A supplier of classroom teaching kits needs a six-legged walking crawler robot kit. It includes a small dome-shaped coding robot. Pupils of eight and over first program the robot as it drives over a desk, follows drawn lines, reads colours and notices obstacles ahead and behind. They then build the walker by hand, put the robot in, and make it walk forwards, backwards and round corners. Lessons are short and storage is tight, so teachers want one thing to charge per set, no tools and no loose wires. Kits are taken apart and rebuilt many times.

The supplier sells to schools through yearly tenders and reopens our price each year. This is a mid-priced product: cost matters, but a kit that stalls in class comes back.

The maker is a toy and small-appliance firm with a tool room, plastics and rubber moulding, metal pressing, turning, wire work, printing and packing. Circuit boards, springs, fasteners, motors and cells come from regular suppliers.

| Item | Target or limit |
|---|---|
| Volume | 30,000 sets a year |
| Walker with robot, legs in any position | within 105 × 65 × 90 mm (length, width, height) |
| Mass ready to walk | 55 g at most |
| Robot alone | within a 38 mm cube |
| Supply | 3.7 V, rechargeable, on board |
| Running time | 1 h per charge |
| Charging | school's micro-USB B leads, 5 V, 300 mA at most; plug grips up to 10.6 × 8.5 mm |
| Start/stop button | works after a 10 N push |
| Joints made by pupils | 35 N at most to join or part |
| Safety | toy rules for this age; cell reached only with a tool |
| Surface | dry, smooth desks and floors, indoors |

## Design

**What has to move, and what moves it**

The robot must drive by itself, so it already has two wheels that can run at different speeds. The walker must steer too. The first question is whether the walker gets its own motors. Two more motors and a cell would add about 7 g (2 × 1.6 + 3.8), and teachers would have a second thing to charge. I let the robot's tyres drive the walker instead: the robot sits in a cradle and each tyre rolls on the rim of a crank wheel below it. The walker then has no wire in it.

The second question is the legs. One servo for lift and one for swing on each leg makes twelve. At about 2 g each that is 24 g, which takes my 46 g to 70 g, against a limit of 55 g. One crank a side can work three legs through three links, and different crank speeds steer.

**The linkage**

The crank radius is 6.3 mm. The middle leg hangs on the crank pin itself, so its foot goes round a loop and rises about 13 mm. The front and rear legs rock about fixed pivots 34.5 mm ahead of the axle and 33 mm behind it. They swing about 41 and 43 degrees, and their feet hardly rise. At its lowest the middle foot reaches 27.3 mm below the axle, against 21.5 mm for the others, so it lifts its side of the body and frees them. The walker bobs as it goes; I accept that for having one crank a side.

All links are 39.5 mm between eyes. All legs are 20.8 mm from pivot to top eye and 17.1 mm from pivot to foot. The pieces lie in three layers, each 3.2 mm thick with 0.1 mm between: one link inside, the legs, then two links outside. The outermost face lies 25.0 mm from the middle. Each foot carries a standard 4 × 2 O-ring for grip.

**Torque and grip**

If one crank lifts the whole walker, it needs 0.046 × 9.81 × 6.3 = 2.8 mN m. With friction in the dry plastic joints I estimate 3.9 mN m at worst and 1.8 in the mean.

For the reduction, a gear pair of 13.75 to 1 with an 8-tooth pinion of module 0.2 needs a wheel 22 mm across, twice the robot's wheel. I press the 0.8 mm motor shaft straight on the 11 mm tyre, which gives 13.75 to 1 with no gears. The tyre on the 35.5 mm rim gives another 3.2, so 44 in all. At 80 mA the coreless motor gives 0.18 mN m. If half is lost in bearings and rubber, the crank gets 0.09 × 44 = 4.0 mN m. That is about 2 % over an estimated worst case, so enough torque isn't shown. It must be measured; if it is short, the motors must get more than 80 mA (they stall at 130).

At the rim, 3.9 mN m over 17.75 mm is 0.22 N. The robot's own weight puts at most 0.14 N on each tyre, which would need a friction coefficient of 1.6, so it would slip. A spring finger on the cradle therefore presses the dome down from behind with 1.3 N. I estimate that 0.3 to 0.4 N reaches each tyre after friction in the cradle. The coefficient needed is then 0.55 to 0.73, which rubber on clean acetal may give, without much to spare. Slip, which I expect at about 5.5 mN m (a coefficient of 0.8 to 1.0), also protects a jammed leg. The slip torque has to be measured, and the finger stiffened if it is low.

**Joints that pupils can undo**

Screws need tools and get lost. I use hollow split pins of 4.8 mm in 5 mm bores, with barbed heads ramped both ways. Each half gives 0.2 mm, or 0.3 mm on the crank pins. The rear pins have the least length to spring in, so a 1.3 mm hub on the rear leg lengthens them to 4.6 mm. Strain is then 1.5 × 1.0 × 0.2 / 4.0² = 1.9 % at most, and less because the slot runs 0.6 mm into the crossbar. Without the hub the lever is 2.7 mm and the strain about 4 %, too much for repeated use in ABS. The leg tops and links are joined by loose pins with a head at each end.

The cradle's lips drop through gaps in the frame's top flange. It slides forward 6.3 mm and its tail latches.

**Materials and tools**

At 30,000 sets, with 180,000 legs and as many links, every plastic piece is injection moulded. Frame, legs and links are ABS. Crank wheels, loose pins and cradle are acetal, because they spring or slide most. The guide and rear links are one moulding, and so are the front and middle legs. Legs and links have no undercuts and need only two-plate moulds. The crank wheel's whole tread is formed in one mould half, so no seam passes under the tyre.

**Inside the robot**

Base and dome are clear polycarbonate with 1.1 mm walls, so that the lamps show. A white chassis holds the two 6 × 12 mm motors crosswise and the wheels' steel pins. Its deck carries a 140 mAh cell and keeps the leads above it out of the drive.

The floor board has the charger, motor bridges, and line and colour sensors. The main board above the cell has the radio controller, button switch and top lamp. Five wires join them through a slot in the deck. Motors, cell, speaker, lamps and proximity sensors have short plugged leads. Two proximity sensors look forward and two back. The motors' back-EMF tells their speed, so there are no encoders.

A sunk flat round the charging socket admits the largest plug grip. The finger and cradle stand behind that socket, so the robot is lifted out to charge.

**Putting it together**

We build the robot from the chassis outwards:

- motors, wheels and floor board, then the base and three screws;
- cell, sensors and inner shell with its lamps and speaker;
- main board and two screws, with link and cell plugged in last from above;
- lamp cap, then the dome with its button.

Three hooks hold the dome, and a pin pushed through windows in the base frees them.

The pupil fits rings to feet and pins to links, snaps on the crank wheels and slides on the cradle. Each side then goes on from the inside out: diagonal link, middle leg, front leg, guide link, rear leg, rear link. The robot is pushed back against the finger and let down.

**Check against the brief**

- Volume: the process suits it, with hard tooling for every plastic piece; cavities, cycle times and assembly hours are still to be worked out.
- Size: met, against 105 × 65 × 90 mm. Length is 92 mm with the leg tops at their furthest, width 50 mm, or about 56 mm when one middle foot lifts its side and the walker leans, and height about 78 mm with both middle feet at their lowest.
- Mass: met, at an estimated 46 g of the 55 g allowed.
- Robot alone: met, at 33.8 mm over the button and 33 mm high, in a 38 mm cube.
- Supply: met, with one 3.7 V cell.
- Running time: to be tested. 140 mAh allows 140 mA in the mean. The motors take about 72 mA at the mean walking torque, which leaves 68 mA for lamps and controllers; the lamp strip alone can take 60 mA. Fully lit it leaves 8 mA for both boards, so the program must dim it or the cell must grow.
- Charging: met for the plug, as the largest grip clears the desk by 5.3 − 8.5 / 2 = 1.05 mm; the charger's current is to be tested against 300 mA.
- Button: to be tested. The switch itself ends the travel and takes the 10 N first. If that harms it, the main board's edge, now 0.2 mm further in, must stop the button instead.
- Joint forces: to be tested. I estimate 10 to 30 N. Repeated rebuilding needs its own test; if pins crack or slacken, their heads or waists must change.
- Safety: cell access is met, since the dome needs a pin to open it. The toy tests are still to be done, and the rings and pins are small enough to need a warning for under-threes.
- Surface: grip and walking on smooth desks to be tested.
- Cost: not costed; pieces, tools and assembly must be priced before the tender.

The weak spots are the small reserves of torque and tyre grip, which dust would reduce further. The front legs, rear legs and guide links run ABS on ABS, so wear and squeak need a life test, with PBT legs and guide links as the remedy (acetal ones would rub on the acetal pins). So does the finger, which stays loaded whenever the robot is left in: creep costs tyre grip, and may call for a thicker finger or storing the robot apart.

design.py (build123d, millimetres) builds the pieces and their assembly, and ends with product, the parts list, where each made piece names the folder of its shop programs. Its other words: bodies: what moves as one, the first standing still; joins: how the copies of a body hold; joints: a tree, each at 0 in the pose drawn; after: joints that move first; holds_by: the pair that keeps a setting, or hand, or load; flexible: thin and springy; stops: copies that meet at the end of a range; loops: pins that close a linkage; couples: gears, screws, belts and cables; followers: pushed along until they touch; cables: drawn only; order: each copy with the way it comes from, and how far; show: about six seconds of the product at work; comes_out: pulls right out; beside: lies by the product; prop: only held or worked on; limbs: a latch, tab or flap that bends as part of its piece; yearly: how many are made in a year; spec: the ratings, loads, sizes and flows of such a product; drives: what moves each axis; balances: it walks, flies, swims or balances; tolerances: datums, sizes and fits that matter, by piece. Part 1 of 2:

FILE: design.py
"""Six-legged crawler kit with the dome robot that drives it."""
import functools
import math

from build123d import *


# ---- Linkage. The frame's origin is the crank axle: x to the rear, y across, z up.
FRONT_PIVOT = (-34.5, -0.4)
REAR_PIVOT = (33, -0.4)
CRANK_R = 6.3
LINK_L = 39.5
LEG_UP, LEG_DOWN = 20.8, 17.1  # pivot to top eye, pivot to foot
CRANK_ANGLE = {-1: 4, 1: 178}  # left (-y) and right, from the rear towards up
THICK = 3.2  # legs and links
GAP = 0.1  # between neighbours on a pin
BAR_HALF = 18.4
LEG_Y = BAR_HALF + GAP  # inner faces of the three layers
INNER_Y = LEG_Y - GAP - THICK
OUTER_Y = LEG_Y + THICK + GAP

# ---- Split pins and their eyes
PIN_D, BORE_D = 4.8, 5
JOURNAL_D, JOURNAL_BORE = 5.6, 5.8  # the inner pieces of a stack slip over the head and run on a stouter step
HEAD_LONG, HEAD_H = 5.4, 1  # the head is oval: only its two crests touch the bore, and each half gives 0.2
HEAD_BACK = 40  # degrees, so that a firm pull takes the joint apart again
PIN_HOLE, PIN_SLOT = 2.3, 1.2  # a joint goes together and comes apart with 10 to 30 N
SEAT_D, SEAT_DEEP = 6, HEAD_H + GAP
EYE_D = 8.2
EDGE_R = 0.5
LEAD_IN = 0.3
SNAP_PIN_L = 2 * THICK + GAP  # a loose pin with two heads joins each leg's top to its link
SNAP_PIN_SLOT = 5.1  # the two slots cross
PIN_COLLAR_D, PIN_COLLAR_W, PIN_COLLAR_SEAT = 5.8, 0.7, 0.4  # its collar bears on the link while the leg is pressed on

# ---- Link
BAR_W, BAR_T, BAR_BLEND = 3.6, 2.6, 3
GROOVE_W, GROOVE_DEEP = 1.6, 0.5
PAD_D = 1.7

# ---- Leg
WAIST_X, WAIST_W, NECK_ANGLE = 11, 4.9, 16
KNEE_W = 8.8
ANKLE_X, ANKLE_W = -12, 4.5
PANEL_RIM, PANEL_DEEP = 0.9, 0.4
MARK_X, MARK_D, MARK_DEEP = 7, 1.7, 0.1  # ejector mark
SHANK_X, SHANK_Z, SHANK_PROUD, SHANK_NECK, SHANK_NECK_L = -10.4, 1.7, 0.4, 2.8, 2
RING_BORE, RING_CORD = 4, 2  # O-ring 4 x 2
RING_Z = 0.6
STUB_D = 4.3  # the ring is stretched on it
EAR_D, EAR_T, EAR_UP, EAR_GAP = 6, 1.2, 0.9, 3.3
EAR_Z = RING_Z - RING_CORD / 2 - GAP
REAR_HUB_D, REAR_HUB_L = 7, 1.3  # on the rear leg's inner face, so that its pin is long enough to spring

# ---- Crank wheel; its z = 0 is the outer face of the web
WHEEL_D, WEB_T = 35.5, 1.6
WEB_Y = 11.5
RIM_T, RIM_IN, RIM_OUT = 1.3, 3.6, 2.4
HUB_IN = 8
BIG_HOLE, SMALL_HOLE = 5.1, 3.5
HOLE_RINGS = ((BIG_HOLE, 6.4, 0), (BIG_HOLE, 12.8, 0), (SMALL_HOLE, 9.2, 36), (SMALL_HOLE, 12.9, 24.5), (SMALL_HOLE, 12.9, -24.5))  # hole, radius, angle
HOLE_COUNT, HOLE_PHASE = 5, -13
CRANK_BOSS_D, CRANK_HOLE = 7.2, 2.7
CRANK_CORE_D, CRANK_ROOF = 4.4, 1.5  # the boss is cored from behind
CRANK_SHOULDER = INNER_Y - GAP - WEB_Y
CRANK_TIP = OUTER_Y + THICK - WEB_Y
CRANK_SLOT_ANGLE = -60
CRANK_SLOT_DEEP, CRANK_HEAD = 8, 5.6  # acetal springs further, and this head keeps three pieces on

# ---- Frame
CROSSBAR_D, CROSSBAR_EDGE = 7.6, 0.3
BAR_ENDS = {FRONT_PIVOT: BAR_HALF, REAR_PIVOT: BAR_HALF - REAR_HUB_L}
POCKET_HALF, POCKET_RIB = 7.7, 1.7  # the middle pocket, and the ribs beside it
POCKET_ENDS = {FRONT_PIVOT: 16, REAR_PIVOT: 13.6}
LONG_WAIST, SHORT_WAIST, WAIST_TAPER, WAIST_R = 4.4, 3.2, 0.4, 0.9  # across two flats that thin a pin's halves: they spring with under 1.5 % strain
SHORT_HOLE = 1.8  # in the rear pins and the axles
POCKET_IN, POCKET_OUT, POCKET_TOP = 0.6, 2.8, 1.4
SPINE_W, SPINE_WEB, FLANGE_T = 8.2, 2, 1.1
SPINE_TOP, SPINE_UNDER, SPINE_BLEND = 14.4, 10.2, 4
ARCH_TOP = (19.5, -3.3, 15.5)  # radius, then foot and crown, inward from the pivot
ARCH_UNDER = (12, 4.2, 14.5)
HANGER_W = 20  # carries the axle
AXLE_Y, HUB_ROOM = WEB_Y - HUB_IN - GAP, 9  # the spine is narrowed for the hubs
AXLE_JOURNAL = 3.5  # unsplit, it carries the middle foot's load
RAILS, RAIL_HALF = ((-24.3, -10.2), (0, 26.3)), 3.3  # where the top flange narrows for the cradle's cheeks
RAIL_GAPS, RAIL_GAP_L, RAIL_GAP_HALF = (-13.4, 4.6), 6.4, 1.7  # the cradle's lips go down through these
LATCH_X, LATCH_L, LATCH_DEEP = 21.4, 3.2, 0.8  # the rear edge of the notches that the cradle's tail drops into
DRAFT, LEAST_DRAFT = 1, 0.6

# ---- Dome robot. Its origin is the dome's centre, x to the rear; it is docked nose up.
DOCK_AT, DOCK_PITCH = (-7.8, 0, 33.3), 4
DOCK = Location(DOCK_AT, (0, DOCK_PITCH, 0))
AXLE = DOCK.inverse().position  # the crank axle
BODY_D, BODY_H = 33.5, 33
DOME_R = BODY_D / 2
GROUND_Z = DOME_R - BODY_H
SHELL_WALL, LIP_H = 1.1, 0.5
SEAM_Z, FLOOR_Z = -0.5, -14.6
BASE_DRAFT, BASE_EDGE_R = 2.5, 3
LOBE_AT, LOBE_R, LOBE_ANGLE = 8.6, 9.2, 51  # wheel housings at the rear corners
FLARE_IN, FLARE_H = 2.2, 4.4
HOOK_W, HOOK_T, HOOK_Z, HOOK_BARB, HOOK_TIP = 3.2, 1.5, -8.2, 0.4, 1.5  # three hooks hold the dome; a pin through the base's windows frees them
HOOK_ANGLE = 40  # of the rear pair, in the wheel housings
SKID_X, SKID_D = -12, 2
LINE_X, LINE_WINDOW = -9.3, (3, 12.4)  # line and colour sensors
USB_X, USB_WINDOW = 14.6, (8.4, 3.2)  # micro-USB B socket
USB_MOULD, USB_REACH, USB_RAMP = (10.6, 8.5), 1.2, 30  # a sunk flat takes the largest plug, which leaves 1.3 of its shell outside the socket

# ---- Proximity sensors and their bezels
EYE_ANGLES = (151, 209, 26, -26)
EYE_Z, EYE_PITCH, LENS_D = -3.5, 3.6, 3.1
BEZEL_Z, BEZEL_W, BEZEL_H, BEZEL_R = -2.8, 4.9, 10.1, 16.8
BEZEL_FLANGE, BEZEL_FLANGE_T, COLLAR_W, COLLAR_LEAN = 0.6, 0.9, 1.2, 4
SENSOR_SIZE, SENSOR_BARREL = (3.8, 7.4, 1.6), 2.3

# ---- Button
BUTTON_Z, BUTTON_D, BUTTON_FLANGE_D, BUTTON_RING_D = 6.2, 6.2, 7.6, 8.8
BUTTON_PROUD, BUTTON_FLANGE_T = 0.3, 1
SWITCH_SIZE, PLUNGER_SIZE, PLUNGER_OUT, SWITCH_TRAVEL = (3.5, 2.9, 1.35), (1.7, 1.2, 0.8), 0.65, 0.25
BUTTON_PLAY = 0.25  # before the switch is touched
BUTTON_TRAVEL = BUTTON_PLAY + SWITCH_TRAVEL
BUTTON_SPARE = 0.2  # the switch ends the button's travel; the main board's edge lies this much further in
BUTTON_SILL = 3.8  # this edge of the inner shell lies as far in, and keeps the button from tilting
STEM_L, STEM_H, STEM_CLEAR = 2.4, 1.2, 0.35  # clear of the main board

# ---- Drive
TYRE_D, TYRE_W, TYRE_EDGE_R, TYRE_Y, TYRE_SQUEEZE = 11, 2.1, 0.5, 11.55, 0.1
TYRE_Z = GROUND_Z + TYRE_D / 2
TYRE_X = AXLE.X - math.sqrt((WHEEL_D / 2 + TYRE_D / 2 - TYRE_SQUEEZE) ** 2 - (TYRE_Z - AXLE.Z) ** 2)
DRUM_D, DRUM_FLANGE_D, DRUM_W, DRUM_BOSS_D, DRUM_WALL, DRUM_FLANGE_T, DRUM_HUB = 8.4, 9.4, 2.8, 3.2, 0.9, 0.7, 0.2
WHEEL_PIN_D, WHEEL_PIN_L, WHEEL_PIN_HEAD, WHEEL_PIN_KNURL = 1.2, 7, (2.4, 0.7), 3
WHEEL_PLAY, DRUM_BARB = 0.1, 0.2
WHEEL_PIN_Y = 13.5  # under its head, when the pin has bottomed in its hole
PIN_TIGHT = 0.01  # on the plain shank
WHEEL_PIN_KNURL_D, PIN_HOLE_BAND = 1.28, [-0.05, 0.04]  # the crests pass through the wheel's bore, and bite in the chassis's hole at its largest
TYRE_TIGHT = 0.4
TYRE_GROWTH = 0.4 * TYRE_TIGHT  # the tyre is drawn as moulded; stretched on its drum, its tread stands this much further out
SHAFT_SQUEEZE = 0.3  # into the stretched tyre of 40 Shore A; after the wheel's play 0.25 is left, and 0.6 to 0.9 N
MOTOR_D, MOTOR_L, SHAFT_D, SHAFT_OUT, MOTOR_NOSE, MOTOR_SEAT = 6, 12, 0.8, 4, 2.2, 6
MOTOR_NOSE_H, MOTOR_CAP_DEEP = 0.5, 0.4
MOTOR_RIB, SLEEVE_SLIT_X = 0.4, 0.9  # three pointed ribs place the can; a drop of glue through the sleeve's slit keeps it there in a fall
MOTOR_RIBS = ((45, 0.01, MOTOR_SEAT), (-75, 0.01, MOTOR_SEAT), (165, 0.1, 4))  # angle outward from the top, interference, length
MOTOR_ANGLE, MOTOR_Y = 42, 9.1  # the left one leans forward, the right one back
MOTOR_REACH = (TYRE_D + SHAFT_D) / 2 + TYRE_GROWTH - SHAFT_SQUEEZE
MOTOR_AT = {side: (TYRE_X + side * MOTOR_REACH * math.sin(math.radians(MOTOR_ANGLE)), TYRE_Z + MOTOR_REACH * math.cos(math.radians(MOTOR_ANGLE))) for side in (-1, 1)}

# ---- Chassis, boards, cell and speaker
DECK_R, DECK_Z, DECK_T = 14, -2, 1  # leaves the cell a tenth of its thickness to swell
CHASSIS_WALL, CHEEK_Y, SLEEVE_L, AXLE_BOSS_D, AXLE_BOSS_L = 1, 10.2, 7.4, 3, 5
DRUM_Y, WHEEL_WINDOW = CHEEK_Y + GAP + DRUM_HUB, (10.8, 3.5)
BOARD_T = 0.8
FLOOR_BOARD_Z, MAIN_BOARD_Z = -13.1, 8
FLOOR_BOARD_CORNERS = ((-13, 5.4), (-9.8, 9.8), (10.8, 9.8), (13.7, 4.3))
MAIN_BOARD_R, MAIN_BOARD_FLAT = 12.7, -11
FLOOR_SCREWS, TOP_SCREWS = ((-6.1, -7), (-6.1, 7), (TYRE_X, 0)), ((4, -9.3), (4, 9.3))
SCREW_D, SCREW_L, SCREW_HEAD, SCREW_PILOT, SCREW_CLEAR, SCREW_SUNK = 1.4, 6, (2.7, 1.15), 1.1, 1.6, 0.5
SCREW_POINT, SCREW_TIP_D, SCREW_ROOM = 1.1, 0.3, 0.6
POST_D, PAD_UNDER_D, KERB_HALF, KERB_H = 3, 4.2, 5, 0.8
USB_PADS = ((11, -3), (11, 3))
USB_Z = FLOOR_BOARD_Z + BOARD_T + 1.35
SWITCH_Y, SWITCH_Z = MAIN_BOARD_FLAT + 0.6, MAIN_BOARD_Z - SWITCH_SIZE[2] / 2
CELL_SIZE, CELL_X, CELL_BOARD_L, CELL_BOARD_W = (18.5, 14, 7.5), 0.3, 3.5, 10
SPEAKER_D, SPEAKER_H, SPEAKER_X, SPEAKER_Y, SPEAKER_Z = 8, 2.5, 0.6, 11, 3.5
SOUND_SLOT, SOUND_PITCH = (4.4, 1), 2.2
LEAD_SLOT, LINK_Y = (5.8, 2.2), 9.3  # the link's plug passes through the deck
LINK_NOTCH, CELL_SLOT = (4.4, 8.4), (1.2, 5.3)  # in the main board's edge, for the leads that are plugged from above: width, and where each begins

# ---- Plugs (JST SUR, 0.8 mm pitch) and leads
FLOOR_PLUGS = {"left motor": (-10.4, 2.6), "right motor": (6.3, -6.9), "link": (-6.2, -0.5)}
MAIN_PLUGS = {"link": (-2, 6.25), "cell": (6.5, -5.35), "lamps": (-2.2, 0), "speaker": (1.4, 5.45)}  # link and cell on top
EYE_PLUG = (6.6, 4.2)  # one in each quarter
PLUG_PITCH, PLUG_HIGH, PLUG_MOUTH, PLUG_MIDDLE = 0.8, 2.3, 1.4, 0.9
WIRE_D, WIRE_BEND = 0.4, 1.3
CELL_LEAD_Y = MAIN_PLUGS["cell"][1] - PLUG_MOUTH - WIRE_BEND

# ---- Inner shell and its lamps
LINER_TOP_R, LINER_BORE_R, LINER_WALL = 13, 12, 1
HOOK_NOTCH_H = 2.5
LAMP_ANGLES, LAMP_Z, LAMP_WINDOW = (120, 150, 180, 210, 240), 5, (2.8, 2.8)
LAMP_PANEL, LAMP_PANEL_Z, LAMP_PANEL_DEEP = (3.8, 5.6), 4.6, 0.15  # sunk round each window
LAMP_SIZE, STRIP_W, STRIP_T, STRIP_ARC = (2, 2, 0.9), 5, 0.2, 134

# ---- The milky cap over the main board, which spreads the top lamp's light
CAP_R, CAP_TOP, CAP_Z = 16.1, 14.6, MAIN_BOARD_Z + BOARD_T  # the half axes of its oval section, and its rim
CAP_WALL, CAP_NOTCH = 1, (154, 5.4, 0.9, 60)  # the notch's angle, width and height, and the slope of its flanks
CAP_RELIEFS = ((-90, 8.2, 2.3, 55), (-50, 9.2, 2.1, 87), (0, 4, 1.7, 87), (67, 3, 1.4, 87))  # for button, cell plug, antenna, and the screw head that keeps it from turning

# ---- Cradle, in the dome robot's coordinates
CUP_TOP, CUP_BOTTOM = -3, -17.3
CUP_PLAY, CUP_WALL, CUP_EDGE_R, CUP_CORNER = 0.2, 1.3, 5.5, 2.8
CUP_R = DOME_R + CUP_PLAY + CUP_WALL
NOTCH_W, NOTCH_Z = 6.4, -8.7
FRONT_SLOT_Z, FRONT_SLOT = -14.5, (7, 1.8)
CUP_LEAD, CUP_LEAD_ANGLE = 0.7, 40  # a funnel inside the rim
SOCKET_D, SOCKET_TOP, SOCKET_LEAD = 4.6, -15.3, 0.3  # the skid's socket and three ribs keep the robot upright and leave it free to sink
GUIDES = ((180, -4.3, 0.02, 3), (21, -10, 0.15, 1.2), (-21, -10, 0.15, 1.2))  # each rib's angle, top, play and width
TYRE_WELL_X, TYRE_WELL_Y, TYRE_WELL_Z, TYRE_WELL_R = -6.5, 7.2, -15.8, 14.9
KEEL_HALF, KEEL_FROM, KEEL_ROOF, KEEL_H = 4.8, -14.3, -18.4, 2.3
LIPS, LIP_L, LIP_HALF, LIP_T, LIP_PLAY = (-13.1, 4.75), 5.4, 2, 1.3, 0.15  # where each pair begins
RIB_T, RIB_DEEP, RIB_TO = 1.1, 2.2, 18
RESTS, REST_T = (-6.5, 3.8), 1.2  # cross ribs that stand on the rail
DOCK_SLIDE = 6.3  # the cradle is set down this far to the rear, and slid forward until it latches
TAIL_TO, TAIL_TOP, TAIL_T, TAIL_ROOT_T, TAIL_PAD = 36, -14.8, 1.2, 2.4, (4.5, 2)
REAR_EYE_Y, REAR_EYE_Z = 9.4, -7.6  # the wall is cut down for the rear sensors

# ---- The cradle's finger: a leaf spring whose ski bears on the dome 58 degrees above its equator. It is drawn unbent.
# Docked it presses with 1.3 N; after friction (0.2 to 0.3) each tyre keeps 0.4 to 0.3 N on its rim, and a lifted robot sinks home.
FINGER_W, FINGER_X, FINGER_CROWN, FINGER_CURL = 6.8, 19.8, 9.4, 3.2
FINGER_T, FINGER_ROOT_T, FINGER_FOOT, FINGER_FLARE = 1.5, 2.3, -12.6, 2
ARM_SLOPE, ARM_L, ARM_W, ARM_NECK = 11, 8.8, 3.2, (14.5, 17.5)  # it narrows between these x
SKI_R, SKI_ANGLE, SKI_L = 3, 55, 1.2  # it rides over the robot's seam and charging window
FINGER_FRONT = FINGER_X - FINGER_T + (FINGER_CROWN - TAIL_TOP) * math.tan(math.radians(LEAST_DRAFT))
FINGER_BACK = FINGER_FRONT + FINGER_ROOT_T
FINGER_BEND = 23  # degrees, as the robot passes
DOCK_DROP = 14.5  # the robot is pushed back against the finger this high, then let down

# ---- The cube that it climbs
CUBE, CUBE_CORNER, CUBE_GROOVE, CUBE_GROOVE_DEEP, CUBE_HOLE = 25, 4, 2.4, 1.4, 3.8  # the grooves' floors are plain
CUBE_OFFSET, CUBE_TURN = (-1.3, -2.7), -57

BASE = (Align.CENTER, Align.CENTER, Align.MIN)
HANGING = (Align.CENTER, Align.CENTER, Align.MAX)


def slope(degrees):
    return math.tan(math.radians(degrees))


def side_plane(y=0):
    """Sketch plane with the frame's x and z; its normal is -y."""
    return Plane.XZ.offset(-y)


@functools.cache
def pin_head(across):
    """One ramp leads in, a steeper one lets go."""
    crest = (across - PIN_D) / 2 / slope(HEAD_BACK)
    with BuildPart() as head:
        for z, long in ((0, PIN_D), (crest, across), (HEAD_H, PIN_D)):
            with BuildSketch(Plane.XY.offset(z)):
                Ellipse(PIN_D / 2, long / 2)
        loft(ruled=True)
    return head.part


@functools.cache
def split_pin(length, journal=0, head=HEAD_LONG):
    """A shank from z = 0 with a barbed head that ends at length. The barbs point along y."""
    with BuildPart() as pin:
        if journal:
            Cylinder(JOURNAL_D / 2, journal, align=BASE)
            chamfer(pin.edges().group_by(Axis.Z)[-1], GAP)
        Cylinder(PIN_D / 2, length - HEAD_H, align=BASE)
        with Locations((0, 0, length - HEAD_H)):
            add(pin_head(head))
    return pin.part


@functools.cache
def pin_core(length, deep, hole=PIN_HOLE, beyond=1):
    """The round-bottomed slot and the bore that let a split pin's halves spring."""
    foot = length - deep + PIN_SLOT / 2
    with BuildPart() as core:
        with BuildSketch(Plane.YZ):
            with Locations((0, foot)):
                Circle(PIN_SLOT / 2)
                Rectangle(PIN_SLOT, length + beyond - foot, align=(Align.CENTER, Align.MIN))
        extrude(amount=SEAT_D / 2, both=True)
        with Locations((0, 0, length - deep - GAP)):
            Cylinder(hole / 2, deep + GAP + beyond, align=BASE)
    return core.part


@functools.cache
def pin_flats(root, length, waist):
    """What is taken off a pin's shank under both barbs, from its root to its head."""
    with BuildPart() as flats:
        with BuildSketch(Plane.YZ) as section:
            Polygon((waist / 2, root), (SEAT_D, root), (SEAT_D, length - HEAD_H), ((waist - WAIST_TAPER) / 2, length - HEAD_H), align=None)
            inner = section.vertices().sort_by(Axis.X)[:2]
            fillet(inner, WAIST_R)
            mirror(about=Plane.YZ)
        extrude(amount=SEAT_D / 2, both=True)
    return flats.part


def turned(points, round_at=None, radius=0):
    """A body of revolution about z through (r, z) points; the corner at round_at is rounded."""
    with BuildPart() as body:
        with BuildSketch(Plane.XZ) as section:
            Polygon(*points, align=None)
            if round_at:
                fillet(section.vertices().sort_by_distance(round_at)[0], radius)
        revolve(axis=Axis.Z)
    return body.part


@functools.cache
def snap_eye(start=0):
    """A bore with a lead-in at start and a seat for the pin's head above."""
    r, seat = BORE_D / 2, THICK - SEAT_DEEP
    return turned([(0, start), (r + LEAD_IN, start), (r, start + LEAD_IN), (r, seat), (SEAT_D / 2, seat), (SEAT_D / 2, THICK), (0, THICK)])


@functools.cache
def plain_eye():
    r = JOURNAL_BORE / 2
    return turned([(0, 0), (r + LEAD_IN, 0), (r, LEAD_IN), (r, THICK - LEAD_IN), (r + LEAD_IN, THICK), (0, THICK)])


def make_snap_pin():
    half = SNAP_PIN_L / 2
    with BuildPart() as pin:
        ends = (Location(), Location((0, 0, 0), (180, 0, 90)))
        with Locations(*ends):
            add(split_pin(half))
        Cylinder(PIN_COLLAR_D / 2, PIN_COLLAR_W)
        with Locations(*ends):
            add(pin_core(half, SNAP_PIN_SLOT), mode=Mode.SUBTRACT)
    return pin.part


def link_bar():
    """It blends into both eyes."""
    with BuildPart() as bar:
        with BuildSketch(Plane.XY.offset((THICK - BAR_T) / 2)) as outline:
            Rectangle(LINK_L, BAR_W, align=(Align.MIN, Align.CENTER))
            with Locations((0, 0), (LINK_L, 0)):
                Circle(EYE_D / 2 - GAP)
            fillet([v for v in outline.vertices() if abs(v.Y) > GAP], BAR_BLEND)
        extrude(amount=BAR_T)
        fillet(bar.edges().filter_by(Axis.Z, reverse=True), EDGE_R)
    return bar.part


@functools.cache
def link_blank():
    """All links are alike but for the eye at their origin."""
    eyes = ((0, 0), (LINK_L, 0))
    with BuildPart() as link:
        with Locations(*eyes):
            Cylinder(EYE_D / 2, THICK, align=BASE)
        fillet(link.edges().filter_by(GeomType.CIRCLE), EDGE_R)
        add(link_bar())
        with BuildSketch(Plane.XY, Plane.XY.offset(THICK)):
            with Locations((LINK_L / 2, 0)):
                Rectangle(LINK_L, GROOVE_W)
            with Locations(*eyes):
                Circle(EYE_D / 2 + 0.2, mode=Mode.SUBTRACT)
        extrude(amount=GROOVE_DEEP + (THICK - BAR_T) / 2, both=True, mode=Mode.SUBTRACT)
        with Locations((LINK_L - EYE_D / 2, 0, THICK / 2)):  # ejector pad
            Cylinder(PAD_D / 2, THICK / 2, align=BASE)
        with Locations(eyes[1]):  # this eye takes the loose pin and its collar
            add(snap_eye(PIN_COLLAR_SEAT), mode=Mode.SUBTRACT)
            Cylinder(SEAT_D / 2, PIN_COLLAR_SEAT, align=BASE, mode=Mode.SUBTRACT)
    return link.part


def make_link():
    with BuildPart() as link:
        add(link_blank())
        add(snap_eye(), mode=Mode.SUBTRACT)
    return link.part


def make_diagonal_link():
    with BuildPart() as link:
        add(link_blank())
        add(plain_eye(), mode=Mode.SUBTRACT)
    return link.part


@functools.cache
def leg_outline(inset=0):
    with BuildSketch() as outline:
        with BuildLine():
            top = EYE_D / 2 - inset
            neck = (LEG_UP - top * math.sin(math.radians(NECK_ANGLE)), top * math.cos(math.radians(NECK_ANGLE)))
            knee, ankle = (0, KNEE_W / 2 - inset), (ANKLE_X + 2.5 * inset, ANKLE_W / 2 - inset / 2)
            RadiusArc((LEG_UP + top, 0), neck, -top)
            ThreePointArc(neck, (WAIST_X, WAIST_W / 2 - inset), knee)
            Polyline(knee, ankle, (ankle[0], 0))
            mirror(about=Plane.XZ)
        make_face()
        fillet([v for v in outline.vertices() if abs(v.X) < 0.01], EYE_D / 2)
    return outline.sketch


@functools.cache
def shank_outline():
    """The foot's shank, seen from outside; the ears stand clear of it, so that the leg needs no side core."""
    with BuildSketch() as outline:
        with BuildLine():
            top = ANKLE_W / 2 - 0.1
            Polyline((SHANK_X, 0), (SHANK_X, top), (-LEG_DOWN + SHANK_NECK_L, SHANK_NECK / 2), (-LEG_DOWN, SHANK_NECK / 2), (-LEG_DOWN, 0))
            mirror(about=Plane.XZ)
        make_face()
        with Locations((-LEG_DOWN, 0)):
            Circle(STUB_D / 2)
    return outline.sketch


@functools.cache
def leg_blank():
    """All legs are alike but for the eye at the knee."""
    with BuildPart() as leg:
        extrude(leg_outline(), amount=THICK, dir=(0, 0, 1))
        fillet(leg.edges().group_by(Axis.Z)[0] + leg.edges().group_by(Axis.Z)[-1], EDGE_R)
        with BuildSketch(Plane.XY, Plane.XY.offset(THICK)):  # sunk panels on both faces
            add(leg_outline(PANEL_RIM))
            with Locations((0, 0), (LEG_UP, 0)):
                Circle(EYE_D / 2, mode=Mode.SUBTRACT)
        extrude(amount=PANEL_DEEP, both=True, mode=Mode.SUBTRACT)
        with Locations((MARK_X, 0, THICK - PANEL_DEEP)):
            Hole(MARK_D / 2, MARK_DEEP)
        with BuildSketch(Plane.XY.offset(SHANK_Z)):
            add(shank_outline())
        extrude(amount=THICK + SHANK_PROUD - SHANK_Z)
        fillet(leg.edges().group_by(Axis.Z)[-1], LEAD_IN)
        with Locations((-LEG_DOWN, 0, EAR_Z)):  # stub for the foot ring
            Cylinder(STUB_D / 2, SHANK_Z - EAR_Z, align=BASE)
        with BuildSketch(Plane.XY.offset(EAR_Z)) as ears:
            with Locations((-LEG_DOWN + EAR_UP, 0)):
                Circle(EAR_D / 2)
            with Locations((-LEG_DOWN + EAR_D / 2, 0)):
                Rectangle(EAR_D, EAR_GAP, mode=Mode.SUBTRACT)
            fillet(ears.vertices().group_by(Axis.X)[-1], 0.4)
            with Locations((-LEG_DOWN, 0)):
                Circle(STUB_D / 2)
        extrude(amount=-EAR_T)
        with Locations((LEG_UP, 0, 0)):  # the top eye takes a pin's head from either side
            add(snap_eye(), mode=Mode.SUBTRACT)
            Cylinder(SEAT_D / 2, SEAT_DEEP, align=BASE, mode=Mode.SUBTRACT)
    return leg.part


def make_leg():
    with BuildPart() as leg:
        add(leg_blank())
        add(plain_eye(), mode=Mode.SUBTRACT)
    return leg.part


def make_rear_leg():
    with BuildPart() as leg:
        add(leg_blank())
        Cylinder(REAR_HUB_D / 2, REAR_HUB_L, align=HANGING)
        add(snap_eye(-REAR_HUB_L), mode=Mode.SUBTRACT)
    return leg.part


def make_foot_ring():
    with BuildPart() as ring:
        Torus((RING_BORE + RING_CORD) / 2, RING_CORD / 2)
    return ring.part


def make_crank_wheel():
    r, lean = WHEEL_D / 2, slope(LEAST_DRAFT)
    with BuildPart() as wheel:
        with BuildSketch(Plane.XZ) as section:
            with BuildLine():
                inside = r - RIM_T
                Polyline((0, 0), (inside - 0.05, 0), (inside, RIM_OUT), (r - RIM_OUT * lean, RIM_OUT), (r + RIM_IN * lean, -RIM_IN), (inside, -RIM_IN), (inside - 0.05, -WEB_T),
                         (EYE_D / 2, -WEB_T), (EYE_D / 2 - 0.1, -HUB_IN), (0, -HUB_IN), close=True)
            make_face()
            fillet(section.vertices().group_by(Axis.Y)[-1], LEAD_IN)
        revolve(axis=Axis.Z)
        for d, radius, angle in HOLE_RINGS:
            with PolarLocations(radius, HOLE_COUNT, HOLE_PHASE + angle) as spots:
                holes = [p for p in spots.locations if (p.position - Vector(CRANK_R, 0)).length > d / 2]
            with Locations(*holes):
                Cylinder(d / 2, 2 * WEB_T, mode=Mode.SUBTRACT)
        with Locations((CRANK_R, 0, -WEB_T)):
            Cone(CRANK_BOSS_D / 2, CRANK_BOSS_D / 2 - 0.1, WEB_T + CRANK_SHOULDER, align=BASE)
            Cone(CRANK_CORE_D / 2, CRANK_CORE_D / 2 - 0.1, WEB_T + CRANK_SHOULDER - CRANK_ROOF, align=BASE, mode=Mode.SUBTRACT)
        with Locations(Location((CRANK_R, 0, CRANK_SHOULDER), CRANK_SLOT_ANGLE)):
            length = CRANK_TIP - CRANK_SHOULDER
            add(split_pin(length, OUTER_Y - INNER_Y, CRANK_HEAD))
            add(pin_core(length, CRANK_SLOT_DEEP, CRANK_HOLE), mode=Mode.SUBTRACT)
            with Locations((0, 0, -2)):
                Cone(CRANK_HOLE / 2 - 0.15, CRANK_HOLE / 2 - 0.05, length, align=BASE, mode=Mode.SUBTRACT)
        CounterBoreHole(BORE_D / 2, SEAT_D / 2 - 0.15, SEAT_DEEP)
        journal, step = JOURNAL_BORE / 2, AXLE_JOURNAL - HUB_IN + GAP  # the hub runs on the axle's journal
        add(turned([(0, -HUB_IN), (journal + GAP, -HUB_IN), (journal, GAP - HUB_IN), (journal, step), (BORE_D / 2, step + 2 * LEAD_IN), (0, step + 2 * LEAD_IN)]), mode=Mode.SUBTRACT)
    return wheel.part


def arch(top, shape, inset=0):
    """What lies under one face of the spine: an arc from each crossbar, and a level crown between."""
    radius, foot, crown = shape
    (x0, z), x1 = FRONT_PIVOT, REAR_PIVOT[0]
    with BuildSketch() as under:
        with BuildLine():
            RadiusArc((x0 + foot + inset, z), (x0 + crown, top - inset), radius - inset)
            Line((x0 + crown, top - inset), (x1 - crown, top - inset))
            RadiusArc((x1 - crown, top - inset), (x1 - foot - inset, z), radius - inset)
            Line((x1 - foot - inset, z), (x0 + foot + inset, z))
        make_face()
    return under.sketch


@functools.cache
def spine_outline(inset=0):
    """The spine from the side; with inset, the recess between its flanges."""
    with BuildSketch() as outline:
        add(arch(SPINE_TOP, ARCH_TOP, inset))
        add(arch(SPINE_UNDER, ARCH_UNDER, -inset), mode=Mode.SUBTRACT)
        low, high = CROSSBAR_D / 2 - 0.2 - inset, HANGER_W / 2 - inset
        Polygon((-low, 0), (low, 0), (high, SPINE_UNDER + 1.5), (-high, SPINE_UNDER + 1.5), align=None)
        if inset:
            with Locations(FRONT_PIVOT, REAR_PIVOT, (0, 0)):
                Circle(CROSSBAR_D / 2 + inset, mode=Mode.SUBTRACT)
    return outline.sketch


@functools.cache
def spine_slab():
    """The spine's drafted width."""
    with BuildPart() as slab:
        with BuildSketch(Plane.XY.offset(-1)):
            Rectangle(3 * REAR_PIVOT[0], SPINE_W)
        extrude(amount=SPINE_TOP + 2, taper=LEAST_DRAFT)
    return slab.part


@functools.cache
def spine_recess(side):
    """Between the flanges, on one side of the web."""
    with BuildPart() as recess:
        with BuildSketch(side_plane(side * SPINE_WEB / 2)):
            add(spine_outline(FLANGE_T))
        extrude(amount=SPINE_W / 2, dir=(0, side, 0))
    return recess.part


def rail_cuts():
    """What is taken off the top flange to leave the cradle's rail."""
    with BuildPart() as cuts:
        with BuildSketch():
            for side in SIDES:
                for x0, x1 in RAILS:
                    with Locations(((x0 + x1) / 2, side * (RAIL_HALF + 1))):
                        Rectangle(x1 - x0, 2)
                with Locations(*[(x, side * (RAIL_GAP_HALF + 1)) for x in RAIL_GAPS]):
                    Rectangle(RAIL_GAP_L, 2)
                with Locations((LATCH_X - LATCH_L / 2, side * (RAIL_GAP_HALF + 1))):
                    Rectangle(LATCH_L, 2)
        extrude(amount=SPINE_TOP + 1)
        with BuildSketch(side_plane()):
            add(arch(SPINE_TOP, ARCH_TOP, FLANGE_T + 0.2))
        extrude(amount=SPINE_W, both=True, mode=Mode.SUBTRACT)
    return cuts.part


def hub_room():
    """Beside the spine, for the crank wheels' hubs. Its front edge is the cradle's stop."""
    with BuildPart() as room:
        with BuildSketch(), GridLocations(0, 2 * AXLE_Y + SPINE_W, 1, 2):
            Rectangle(HUB_ROOM, SPINE_W)
        extrude(amount=SPINE_TOP + 1, taper=-LEAST_DRAFT)
    return room.part


def frame_pins(side):
    """The frame's three split pins on one side: place, length, length of the journal, where the halves begin, and their waist."""
    stations = ((FRONT_PIVOT, BAR_ENDS[FRONT_PIVOT], OUTER_Y + THICK, OUTER_Y - LEG_Y, 0, LONG_WAIST),
                (REAR_PIVOT, BAR_ENDS[REAR_PIVOT], LEG_Y + THICK, 0, 0, SHORT_WAIST),
                ((0, 0), AXLE_Y, WEB_Y, AXLE_JOURNAL, AXLE_JOURNAL, SHORT_WAIST))
    return [(lying(at, 0, y, side), tip - y, journal, root, waist) for at, y, tip, journal, root, waist in stations]


def frame_pin_cores(side, beyond=1):
    """The slots and bores of one side; the axle is hollow from end to end."""
    with BuildPart() as cores:
        for place, length, _, root, waist in frame_pins(side):
            with Locations(place):
                add(pin_core(length, length - root + PIN_SLOT / 2, PIN_HOLE if waist == LONG_WAIST else SHORT_HOLE, beyond))
        with Locations(lying((0, 0), 0, 0, side)):
            Cone(SHORT_HOLE / 2 - 0.15, SHORT_HOLE / 2 - 0.02, WEB_Y, align=BASE)
    return cores.part


def spine_side():
    """The spine's outline, whose back runs into both crossbars without a corner."""
    with BuildSketch() as side:
        add(spine_outline())
        for x, z in BAR_ENDS:
            with Locations((x, z)):
                Circle(CROSSBAR_D / 2 - 0.02)
            fillet(side.vertices().sort_by_distance((x, z + CROSSBAR_D / 2))[0], SPINE_BLEND)
    return side.sketch


def make_frame():
    with BuildPart() as frame:
        with BuildSketch(side_plane()):
            add(spine_side())
        extrude(amount=SPINE_W, both=True)
        add(spine_slab(), mode=Mode.INTERSECT)
        add(hub_room(), mode=Mode.SUBTRACT)
        for pivot, half in BAR_ENDS.items():  # crossbars
            r, edge = CROSSBAR_D / 2, CROSSBAR_EDGE
            with Locations(lying(pivot, 0, 0, 1)):
                add(turned([(0, -half), (r - edge, -half), (r, edge - half), (r, half - edge), (r - edge, half), (0, half)]))
        with BuildSketch(side_plane()):
            Circle(CROSSBAR_D / 2)
        extrude(amount=AXLE_Y, both=True)
        for side in SIDES:
            add(spine_recess(side), mode=Mode.SUBTRACT)
        add(rail_cuts(), mode=Mode.SUBTRACT)
        with BuildSketch(Plane.XY.offset(FRONT_PIVOT[1] - CROSSBAR_D / 2)):  # the crossbars are cored from below
            for (x, _), end in POCKET_ENDS.items():
                with Locations((x, 0)), GridLocations(POCKET_IN + POCKET_OUT, 0, 2, 1):
                    Rectangle(POCKET_OUT - POCKET_IN, 2 * end)
            with GridLocations(0, 2 * POCKET_HALF + POCKET_RIB, 1, 2):
                Rectangle(3 * REAR_PIVOT[0], POCKET_RIB, mode=Mode.SUBTRACT)
        extrude(amount=CROSSBAR_D / 2 + POCKET_TOP, taper=DRAFT, mode=Mode.SUBTRACT)
        for side in SIDES:
            for place, length, journal, root, waist in frame_pins(side):
                with Locations(place):
                    add(split_pin(length, journal))
                    add(pin_flats(root, length, waist), mode=Mode.SUBTRACT)
            add(frame_pin_cores(side), mode=Mode.SUBTRACT)
    return frame.part


# ---- Cradle
def radial(angle, r, z):
    """Sketch plane that faces outward from the dome robot's axis; its y is up."""
    a = math.radians(angle)
    return Plane((r * math.cos(a), r * math.sin(a), z), (-math.sin(a), math.cos(a), 0), (math.cos(a), math.sin(a), 0))


def cup_plan(r):
    """Round in front, squarer behind, where the wheel housings keep the robot from turning."""
    with BuildSketch() as plan:
        with BuildLine():
            ThreePointArc((0, r), (-r, 0), (0, -r))
            Line((0, -r), (CUP_CORNER, -r))
            RadiusArc((CUP_CORNER, -r), (r, -CUP_CORNER), CUP_CORNER - r)
            Line((r, -CUP_CORNER), (r, CUP_CORNER))
            RadiusArc((r, CUP_CORNER), (CUP_CORNER, r), CUP_CORNER - r)
            Line((CUP_CORNER, r), (0, r))
        make_face()
    return plan.sketch


@functools.cache
def cup(r, bottom, edge):
    with BuildPart() as body:
        with BuildSketch(Plane.XY.offset(CUP_TOP)):
            add(cup_plan(r))
        extrude(amount=CUP_TOP - bottom, dir=(0, 0, -1))
        draft([f for f in body.faces() if abs(f.normal_at().Z) < 0.5], Plane.XY.offset(CUP_TOP), -BASE_DRAFT)
        fillet(body.edges().group_by(Axis.Z)[0], edge)
    return body.part


def on_frame(x, z):
    """A point of the frame's middle plane, as x and z of the cradle."""
    p = (DOCK.inverse() * Pos(x, 0, z)).position
    return p.X, p.Z


def rail_z(x, level=SPINE_TOP):
    """How high a level of the frame lies at the cradle's x."""
    x0, z0 = on_frame(0, level)
    return z0 + (x - x0) * slope(DOCK_PITCH)


def cheek_section(x, side):
    """One cheek with its lip, and the window over the lip through which the mould forms it."""
    top, inner, lean = rail_z(x, SPINE_TOP - FLANGE_T) - LIP_PLAY, RAIL_HALF + 2 * GAP, slope(DRAFT)
    high = TAIL_TOP - 0.4 - top
    cheek = [(LIP_HALF, -LIP_T), (KEEL_HALF - 0.15, -LIP_T), (KEEL_HALF - 0.15 + high * lean, high), (inner + high * lean, high), (inner, 0), (LIP_HALF, 0)]
    window = [(inner, 0), (inner + 2 * high * lean, 2 * high), (LIP_HALF - 2 * high * lean, 2 * high), (LIP_HALF, 0)]
    return [[(side * y, top + z) for y, z in points][::side] for points in (cheek, window)]


@functools.cache
def lip_windows():
    with BuildPart() as windows:
        for x in LIPS:
            with BuildSketch(Plane.YZ.offset(x)):
                for side in SIDES:
                    Polygon(*cheek_section(x, side)[1], align=None)
            extrude(amount=LIP_L, dir=(1, 0, 0))
    return windows.part


def keel_ribs():
    """Two ribs from the front cheeks to the tail carry the finger's root."""
    start, step = LIPS[0] + LIP_L - 0.5, LIPS[1] + 0.5
    top, deep = TAIL_TOP - TAIL_T, rail_z(RIB_TO) - RIB_DEEP
    with BuildPart() as ribs:
        with BuildSketch(Plane.XY.offset(top)), GridLocations(0, 2 * (KEEL_HALF - GAP) - RIB_T, 1, 2):
            Rectangle(2 * TAIL_TO, RIB_T)
        extrude(amount=deep - top, taper=DRAFT)
        with BuildSketch(side_plane()):
            Polygon((start, rail_z(start) + 2 * GAP), (step, rail_z(step) + 2 * GAP), (step, deep), (RIB_TO, deep), (FINGER_BACK - 0.3, TAIL_TOP - TAIL_ROOT_T), (FINGER_BACK - 0.3, top), (start, top), align=None)
        extrude(amount=KEEL_HALF, both=True, mode=Mode.INTERSECT)
    return ribs.part


def finger_line(inset):
    """The finger's curl, arm and ski, so far under its back."""
    with BuildLine() as line:
        curl = JernArc((FINGER_X - inset, FINGER_CROWN), (0, 1), FINGER_CURL - inset, 90 - ARM_SLOPE)
        arm = PolarLine(curl @ 1, ARM_L, 180 - ARM_SLOPE)
        heel = JernArc(arm @ 1, arm % 1, SKI_R - FINGER_T + inset, ARM_SLOPE - SKI_ANGLE)
        PolarLine(heel @ 1, SKI_L, 180 - SKI_ANGLE)
    return line.line


@functools.cache
def finger():
    """It stands on the tail, thins towards its curl, and reaches forward over the dome."""
    foot, neck = TAIL_TOP - 0.5, ARM_W / 2 + (FINGER_CROWN + FINGER_CURL - TAIL_TOP) * slope(LEAST_DRAFT)
    back, under = finger_line(0), finger_line(FINGER_T)
    with BuildPart() as leaf:
        with BuildSketch(side_plane()):
            with BuildLine():
                add([back, under])
                TangentArc(*[line.vertices().sort_by(Axis.X)[0] for line in (back, under)], tangent=(-1, slope(SKI_ANGLE)))
                Polyline((FINGER_X - FINGER_T, FINGER_CROWN), (FINGER_FRONT + 0.5 * slope(LEAST_DRAFT), foot), (FINGER_BACK, foot), (FINGER_X, FINGER_CROWN))
            make_face()
        extrude(amount=FINGER_W, both=True)
        with BuildPart(mode=Mode.INTERSECT):
            with BuildSketch(Plane.XY.offset(CUP_BOTTOM)):
                half = [(0, neck), (ARM_NECK[0], neck), (ARM_NECK[1], FINGER_W / 2), (TAIL_TO, FINGER_W / 2)]
                Polygon(*[(x, -y) for x, y in half], *reversed(half), align=None)
            extrude(amount=DOME_R - CUP_BOTTOM + 1, taper=LEAST_DRAFT)
            with BuildSketch(Plane.YZ), Locations((0, FINGER_FOOT - 0.5)):  # it flares into its foot
                Trapezoid(2 * KEEL_HALF - 0.4, FINGER_FLARE + 0.5, 60, align=(Align.CENTER, Align.MIN))
            extrude(amount=TAIL_TO)
    return leaf.part


def finger_window(start=LIPS[1] + GAP):
    """Through the floor and the rear wall; the mould's post rises in it and forms the finger's face and underside."""
    foot = CUP_BOTTOM - 0.5
    with BuildPart() as window:
        with BuildSketch(Plane.XY.offset(foot)), Locations((start, 0)):
            Rectangle(FINGER_FRONT + (TAIL_TOP - foot) * slope(LEAST_DRAFT) - start, FINGER_W + 2.5 * GAP, align=(Align.MIN, Align.CENTER))
        extrude(amount=DOME_R - foot, taper=LEAST_DRAFT)
    return window.part


def buttress():
    """Ties the finger's foot and the tail to the cup's wall, on both sides of the window."""
    root = CUP_R - CUP_EDGE_R
    with BuildPart() as block:
        with BuildSketch(Plane.XY.offset(TAIL_TOP)):
            Rectangle(2 * TAIL_TO, 2 * KEEL_HALF)
        extrude(amount=REAR_EYE_Z - TAIL_TOP, taper=-DRAFT)
        with BuildSketch(side_plane()):
            Polygon((root, TAIL_TOP), (FINGER_BACK + 0.6, TAIL_TOP), (FINGER_BACK + 0.1, FINGER_FOOT), (CUP_R, FINGER_FOOT), (CUP_R - 0.15, REAR_EYE_Z), (root, REAR_EYE_Z), align=None)
        extrude(amount=KEEL_HALF + 1, both=True, mode=Mode.INTERSECT)
    return block.part


def rear_notch():
    with BuildPart() as notch:
        with BuildSketch(Plane.XY.offset(REAR_EYE_Z)), Locations((CUP_R, 0)):
            Rectangle(CUP_R, 2 * REAR_EYE_Y)
        extrude(amount=CUP_TOP - REAR_EYE_Z + 1, taper=-BASE_DRAFT)
        fillet(notch.edges().filter_by(Axis.X).group_by(Axis.Z)[0], 1)
    return notch.part


def guide_rib(angle, top, play, width):
    """Its top edge is all that the robot's tapered base touches."""
    face, low = DOME_R - (SEAM_Z - top) * slope(BASE_DRAFT) + play, FRONT_SLOT_Z + FRONT_SLOT[1] if angle == 180 else CUP_BOTTOM
    with BuildPart() as rib:
        with BuildSketch(Plane.XZ.rotated((0, 0, angle))):
            Polygon((face - (top - low) * slope(LEAST_DRAFT), low), (CUP_R + 1, low), (CUP_R + 1, top + (CUP_R + 1 - face) / slope(CUP_LEAD_ANGLE)), (face, top), align=None)
        extrude(amount=width / 2, both=True)
        add(cup(CUP_R - CUP_WALL / 2, CUP_BOTTOM + 0.5, CUP_EDGE_R - CUP_WALL / 2), mode=Mode.INTERSECT)
    return rib.part


def rim_funnel():
    with BuildPart() as funnel:
        with BuildSketch(Plane.XY.offset(CUP_TOP)):
            add(cup_plan(CUP_R - CUP_WALL + CUP_LEAD))
        extrude(amount=2 * CUP_LEAD / slope(CUP_LEAD_ANGLE), dir=(0, 0, -1), taper=CUP_LEAD_ANGLE)
    return funnel.part


@functools.cache
def eye_notches():
    with BuildPart() as notches:
        with BuildSketch(*[radial(a, DECK_R, NOTCH_Z) for a in EYE_ANGLES[:2]]) as notch:
            half, high = NOTCH_W / 2, CUP_TOP - NOTCH_Z
            with BuildLine():
                RadiusArc((0, 0), (half - 0.1, half - 0.3), 0.1 - half)
                Line((half - 0.1, half - 0.3), (half, high - 1.2))
                RadiusArc((half, high - 1.2), (half + 1.1, high), 1.3)
                Polyline((half + 1.1, high), (half + 1.1, high + 1), (0, high + 1))
                mirror(about=Plane.YZ)
            make_face()
        extrude(amount=CUP_R - DECK_R + 1)
    return notches.part


def make_cradle():
    with BuildPart() as cradle:
        add(cup(CUP_R, CUP_BOTTOM, CUP_EDGE_R))
        root, under, pad = CUP_R - CUP_EDGE_R, TAIL_TOP - TAIL_T, TAIL_TOP - TAIL_PAD[1]
        with BuildSketch(side_plane()):  # tail: a spring arm with a thumb pad
            Polygon((root, TAIL_TOP - TAIL_ROOT_T), (FINGER_BACK, TAIL_TOP - TAIL_ROOT_T), (FINGER_BACK + 1, under - 0.2), (TAIL_TO - TAIL_PAD[0], under), (TAIL_TO - TAIL_PAD[0] + 0.3, pad), (TAIL_TO - 0.2, pad), (TAIL_TO, TAIL_TOP), (root, TAIL_TOP), align=None)
        extrude(amount=KEEL_HALF, both=True)
        add(buttress())
        with BuildSketch(*[side_plane(side * (KEEL_HALF + LIP_HALF) / 2) for side in SIDES]):  # its two teeth keep the cradle on the rail
            radius, _, crown = ARCH_TOP
            edge = SPINE_TOP - radius + math.sqrt(radius**2 - (LATCH_X - REAR_PIVOT[0] + crown) ** 2)
            latch, foot = on_frame(LATCH_X - 2 * GAP, edge - LATCH_DEEP)
            Polygon((latch - LATCH_L + 0.5, under), (latch - LATCH_L + 0.6, foot + 1.1), (latch - 0.9, foot), (latch, foot), (latch + 0.05, under), align=None)
        extrude(amount=(KEEL_HALF - LIP_HALF) / 2, both=True)
        for x in LIPS:  # two pairs of cheeks hook under the rail
            with BuildSketch(Plane.YZ.offset(x)):
                for side in SIDES:
                    Polygon(*cheek_section(x, side)[0], align=None)
            extrude(amount=LIP_L, dir=(1, 0, 0))
        with BuildSketch(Plane.XY.offset(KEEL_ROOF)):  # the bar across the front pair
            with Locations(((KEEL_FROM + LIPS[0]) / 2 + 0.1, 0)):
                Rectangle(LIPS[0] - KEEL_FROM + 0.2, 2 * KEEL_HALF)
        extrude(amount=KEEL_H)
        add(keel_ribs())
        for x in RESTS:
            with Locations((x, 0, rail_z(x + REST_T / 2))):
                Box(REST_T, 2 * RAIL_HALF, CUP_BOTTOM + 0.5 - rail_z(x + REST_T / 2), align=BASE)
        add(cup(CUP_R - CUP_WALL, GROUND_Z, CUP_EDGE_R - CUP_WALL), mode=Mode.SUBTRACT)
        add([guide_rib(*guide) for guide in GUIDES])
        add(rim_funnel(), mode=Mode.SUBTRACT)
        with Locations((SKID_X, 0, CUP_BOTTOM + 0.3)):
            Cylinder(SOCKET_D / 2, SOCKET_TOP - CUP_BOTTOM - 0.3, align=BASE)
        with Locations((SKID_X, 0, SOCKET_TOP)):
            CounterSinkHole(SKID_D / 2 + GAP, SKID_D / 2 + GAP + SOCKET_LEAD, SOCKET_TOP - KEEL_ROOF + GAP, 120)
        add([lip_windows(), eye_notches()], mode=Mode.SUBTRACT)
        add(rear_notch(), mode=Mode.SUBTRACT)
        add(finger_window(), mode=Mode.SUBTRACT)
        add(finger())
        with BuildSketch(Plane.XY.offset(CUP_BOTTOM - 1)):  # wells where the tyres meet the crank wheels
            add(cup_plan(TYRE_WELL_R))
            with Locations((TYRE_WELL_X - CUP_R, 0)):
                Rectangle(2 * CUP_R, 2 * CUP_R, mode=Mode.SUBTRACT)
            Rectangle(2 * CUP_R, 2 * TYRE_WELL_Y, mode=Mode.SUBTRACT)
        extrude(amount=CUP_EDGE_R, mode=Mode.SUBTRACT)
        for side in SIDES:
            with Locations((TYRE_WELL_X + CUP_R, side * (TYRE_WELL_Y + CUP_R / 2), TYRE_WELL_Z)):
                Box(2 * CUP_R, CUP_R, 2, align=HANGING, mode=Mode.SUBTRACT)
            with BuildSketch(side_plane(side * TYRE_WELL_Y)):
                with Locations((AXLE.X, AXLE.Z)):
                    Circle(WHEEL_D / 2 + 0.5)
            extrude(amount=WEB_Y + RIM_OUT + 0.6 - TYRE_WELL_Y, dir=(0, side, 0), mode=Mode.SUBTRACT)
        add(front_slot(), mode=Mode.SUBTRACT)
    return cradle.part


def opening(plane, size, corner, length):
    """A drafted window with round corners, outward from that plane."""
    with BuildPart() as window:
        with BuildSketch(plane):
            RectangleRounded(*size, corner)
        extrude(amount=length, taper=-DRAFT)
    return window.part


def front_slot(length=6):
    return opening(radial(180, SOCKET_D / 2 + GAP - SKID_X, FRONT_SLOT_Z), FRONT_SLOT, 0.3, length)


# ---- Dome robot: shells
def lobes():
    return [Location((LOBE_AT * math.cos(math.radians(a)), LOBE_AT * math.sin(math.radians(a)))) for a in (LOBE_ANGLE, -LOBE_ANGLE)]


@functools.cache
def seam_plan(inset):
    with BuildSketch() as plan:
        Circle(DOME_R - inset)
        with Locations(*lobes()):
            Circle(LOBE_R - inset)
    return plan.sketch

@functools.cache
def dome_body(inset=0):
    """The dome's outside; with inset, its inside."""
    r = LOBE_R - inset - 0.05
    with BuildPart() as body:
        Sphere(DOME_R - inset, rotation=(0, 0, 90))
        split(bisect_by=Plane.XY.offset(SEAM_Z))
        with Locations(*lobes()):
            add(turned([(0, SEAM_Z), (r, SEAM_Z), (r - 0.02, SEAM_Z + 0.6), (r - FLARE_IN, SEAM_Z + FLARE_H), (0, SEAM_Z + FLARE_H)]))
    return body.part


@functools.cache
def base_body(inset=0):
    """The base's outside; with inset, its inside."""
    with BuildPart() as body:
        for r, places in ((DOME_R - inset, [Location()]), (LOBE_R - inset, lobes())):
            foot = (r - (SEAM_Z - FLOOR_Z - inset) * slope(BASE_DRAFT), FLOOR_Z + inset)
            with Locations(*places):
                add(turned([(0, foot[1]), foot, (r, SEAM_Z), (0, SEAM_Z)], foot, BASE_EDGE_R - inset))
    return body.part


def eye_outline(more):
    with BuildSketch() as outline:
        SlotOverall(BEZEL_H + 2 * more, BEZEL_W + 2 * more, rotation=90)
    return outline.sketch


@functools.cache
def eye_openings():
    """The four bezels sit in the seam, about a quarter in the dome and the rest in the base."""
    with BuildPart() as openings:
        with BuildSketch(*[radial(a, DECK_R, BEZEL_Z) for a in EYE_ANGLES]):
            add(eye_outline(GAP))
        extrude(amount=BEZEL_R - DECK_R + 1.5)
    return openings.part


def button_room(d, outer, inner):
    """What lies within a circle about the button's axis, between two spheres."""
    with BuildPart() as room:
        Sphere(outer, rotation=(0, 90, 0))
        Sphere(inner, rotation=(0, 90, 0), mode=Mode.SUBTRACT)
        with BuildSketch(radial(-90, 0, BUTTON_Z)):
            Circle(d / 2)
        extrude(amount=BODY_D, mode=Mode.INTERSECT)
    return room.part


def speaker_plane(y):
    return Plane((SPEAKER_X, y, SPEAKER_Z), (-1, 0, 0), (0, 1, 0))


def sound_slots(length):
    with BuildPart() as slots:
        with BuildSketch(speaker_plane(SPEAKER_Y)):
            with GridLocations(0, SOUND_PITCH, 1, 3):
                SlotOverall(*SOUND_SLOT)
        extrude(amount=length)
    return slots.part


def hook_stations():
    """For each hook: the axis of its wall, turned so that x points at the hook, and that wall's inner radius at the seam."""
    rear = [(lobe * Rot(0, 0, math.copysign(HOOK_ANGLE, lobe.position.Y)), LOBE_R - SHELL_WALL) for lobe in lobes()]
    return [(Rot(0, 0, 180), DOME_R - SHELL_WALL), *rear]


def hook_face(wall, z):
    """The radius of a hook's outer face, which follows the base's wall."""
    return wall - GAP - (SEAM_Z - z) * slope(BASE_DRAFT)


def hook(wall):
    back, ledge, root, tip = wall - HOOK_T, hook_face(wall, HOOK_Z), SEAM_Z - LIP_H, HOOK_Z - HOOK_TIP
    barb, high = ledge + GAP + HOOK_BARB, MAIN_BOARD_Z - tip
    with BuildPart() as tongue:
        add(turned([(back, tip), (hook_face(wall, tip), tip), (barb, HOOK_Z - 0.3), (barb, HOOK_Z), (ledge, HOOK_Z), (hook_face(wall, root), root), (wall + 0.3, root),
                    (wall + 0.3, tip + high), (back - high * slope(LEAST_DRAFT), tip + high)]))
        with BuildSketch(Plane.XY.offset(tip)), Locations((wall, 0)):
            Rectangle(wall, HOOK_W)
        extrude(amount=high, taper=-LEAST_DRAFT, mode=Mode.INTERSECT)
    return tongue.part


@functools.cache
def hooks():
    with BuildPart() as three:
        for place, wall in hook_stations():
            with Locations(place):
                add(hook(wall))
        with BuildPart(mode=Mode.INTERSECT):  # their roots run out in the dome's wall
            add(dome_body(SHELL_WALL / 2))
            with Locations((0, 0, SEAM_Z)):
                Cylinder(BODY_D, BODY_H, align=HANGING)
    return three.part


def hook_windows(length=5):
    """Cut straight ahead and straight back."""
    windows = []
    for place, wall in hook_stations():
        at = (place * Pos(hook_face(wall, HOOK_Z), 0, HOOK_Z + GAP - (HOOK_TIP + 3 * GAP) / 2)).position
        out = Vector(math.copysign(1, at.X), 0, 0)
        across = abs((place * Pos(1, 0, 0)).position.X - place.position.X)
        windows.append(opening(Plane(at - out * 1.8, (0, 1, 0), out), (HOOK_W * across + 0.9, HOOK_TIP + 3 * GAP), 0.15, length))
    return windows


def make_dome():
    with BuildPart() as dome:
        add(dome_body())
        with BuildSketch(*[radial(a, DOME_R - SHELL_WALL, BEZEL_Z) for a in EYE_ANGLES[:2]]):  # collars round the front bezels
            add(eye_outline(COLLAR_W))
            split(bisect_by=Plane.XZ.offset(BEZEL_Z - SEAM_Z), keep=Keep.BOTTOM)
        extrude(amount=SHELL_WALL - 0.05)
        add(button_room(BUTTON_RING_D, DOME_R + BUTTON_PROUD, DOME_R - 0.5))
        add(dome_body(SHELL_WALL), mode=Mode.SUBTRACT)
        with BuildSketch(Plane.XY.offset(SEAM_Z)):  # the lip that centres it on the base
            add(seam_plan((SHELL_WALL + GAP) / 2))
            add(seam_plan(SHELL_WALL - 0.02), mode=Mode.SUBTRACT)
        extrude(amount=-LIP_H)
        add(hooks())
        add(eye_openings(), mode=Mode.SUBTRACT)
        with BuildSketch(radial(-90, DOME_R / 2, BUTTON_Z)):
            Circle(BUTTON_D / 2 + GAP)
        extrude(amount=DOME_R, mode=Mode.SUBTRACT)
        add(sound_slots(DOME_R), mode=Mode.SUBTRACT)
    return dome.part


def usb_window(length=6):
    return opening(radial(0, USB_X - 1, USB_Z), USB_WINDOW, 0.8, length)


def usb_flat(inset=0):
    """What lies behind the flat round the charging window; with inset, behind its inner face. It ramps out above the plug."""
    x, top = USB_X + USB_REACH - inset, USB_Z + USB_MOULD[1] / 2 + inset * slope(USB_RAMP / 2)
    with BuildPart() as flat:
        with BuildSketch(side_plane()):
            Polygon((x - (top - GROUND_Z) * slope(LEAST_DRAFT), GROUND_Z), (DOME_R + 1, GROUND_Z), (DOME_R + 1, top + (DOME_R + 1 - x) / slope(USB_RAMP)), (x, top), align=None)
        extrude(amount=DOME_R / 2, both=True)
    return flat.part


def base_hollow():
    with BuildPart() as hollow:
        add(base_body(SHELL_WALL))
        add(usb_flat(SHELL_WALL), mode=Mode.SUBTRACT)
    return hollow.part


def base_collar(angle):
    """The dome's collar round a front bezel runs on below the seam, and fades into the wall."""
    face = radial(angle, DOME_R - 0.05, SEAM_Z)
    with BuildPart() as collar:
        with BuildSketch(radial(angle, DOME_R - SHELL_WALL, BEZEL_Z)):
            add(eye_outline(COLLAR_W))
        extrude(amount=2 * SHELL_WALL)
        split(bisect_by=Plane.XY.offset(SEAM_Z), keep=Keep.BOTTOM)
        split(bisect_by=Plane(face.origin, z_dir=face.z_dir - Vector(0, 0, slope(COLLAR_LEAN))), keep=Keep.BOTTOM)
    return collar.part


def make_base():
    inside = FLOOR_Z + SHELL_WALL
    with BuildPart() as base:
        add(base_body())
        add([base_collar(a) for a in EYE_ANGLES[:2]])
        add(usb_flat(), mode=Mode.SUBTRACT)
        add(base_hollow(), mode=Mode.SUBTRACT)
        with BuildSketch(Plane.XY.offset(SEAM_Z)):
            add(seam_plan((SHELL_WALL - GAP) / 2))
        extrude(amount=-LIP_H - GAP, mode=Mode.SUBTRACT)
        with Locations((SKID_X, 0, GROUND_Z + SKID_D / 2)):  # the third point that it stands on
            Sphere(SKID_D / 2)
            Cylinder(SKID_D / 2, FLOOR_Z - GROUND_Z - SKID_D / 2 + 0.5, align=BASE)
        with Locations(*[(x, y, inside) for x, y in FLOOR_SCREWS + USB_PADS]):  # pads under the floor board
            Cylinder(PAD_UNDER_D / 2, FLOOR_BOARD_Z - inside, align=BASE)
        with Locations(Location((0, 0, FLOOR_Z), (180, 0, 0))), Locations(*FLOOR_SCREWS):
            CounterBoreHole(SCREW_CLEAR / 2, SCREW_HEAD[0] / 2 + 0.15, SCREW_SUNK, 2)
        with BuildSketch(Plane.XY.offset(FLOOR_Z)):
            with Locations(*[(TYRE_X, side * (DRUM_Y + DRUM_W / 2)) for side in SIDES]):
                RectangleRounded(*WHEEL_WINDOW, 0.8)
            with Locations((LINE_X, 0)):
                RectangleRounded(*LINE_WINDOW, 0.6)
        extrude(amount=BASE_EDGE_R - 0.3, mode=Mode.SUBTRACT)
        add(eye_openings(), mode=Mode.SUBTRACT)
        add([usb_window(), *hook_windows()], mode=Mode.SUBTRACT)
    return base.part


def make_button():
    inner = DOME_R - SHELL_WALL - 0.02
    with BuildPart() as button:
        add(button_room(BUTTON_FLANGE_D, inner, inner - BUTTON_FLANGE_T))
        add(button_room(BUTTON_D, DOME_R + BUTTON_PROUD, inner - BUTTON_FLANGE_T / 2))
        with BuildSketch(radial(-90, BUTTON_TRAVEL + BUTTON_SPARE - MAIN_BOARD_FLAT, MAIN_BOARD_Z + BOARD_T / 2)):  # room for the main board's edge
            Rectangle(BUTTON_FLANGE_D, BOARD_T + 2 * STEM_CLEAR)
        extrude(amount=-STEM_L, mode=Mode.SUBTRACT)
        with BuildSketch(radial(-90, BUTTON_PLAY + PLUNGER_OUT - SWITCH_Y, MAIN_BOARD_Z - STEM_CLEAR - STEM_H / 2)):  # stem
            RectangleRounded(PLUNGER_SIZE[0], STEM_H, 0.3)
        extrude(amount=STEM_L)
    return button.part
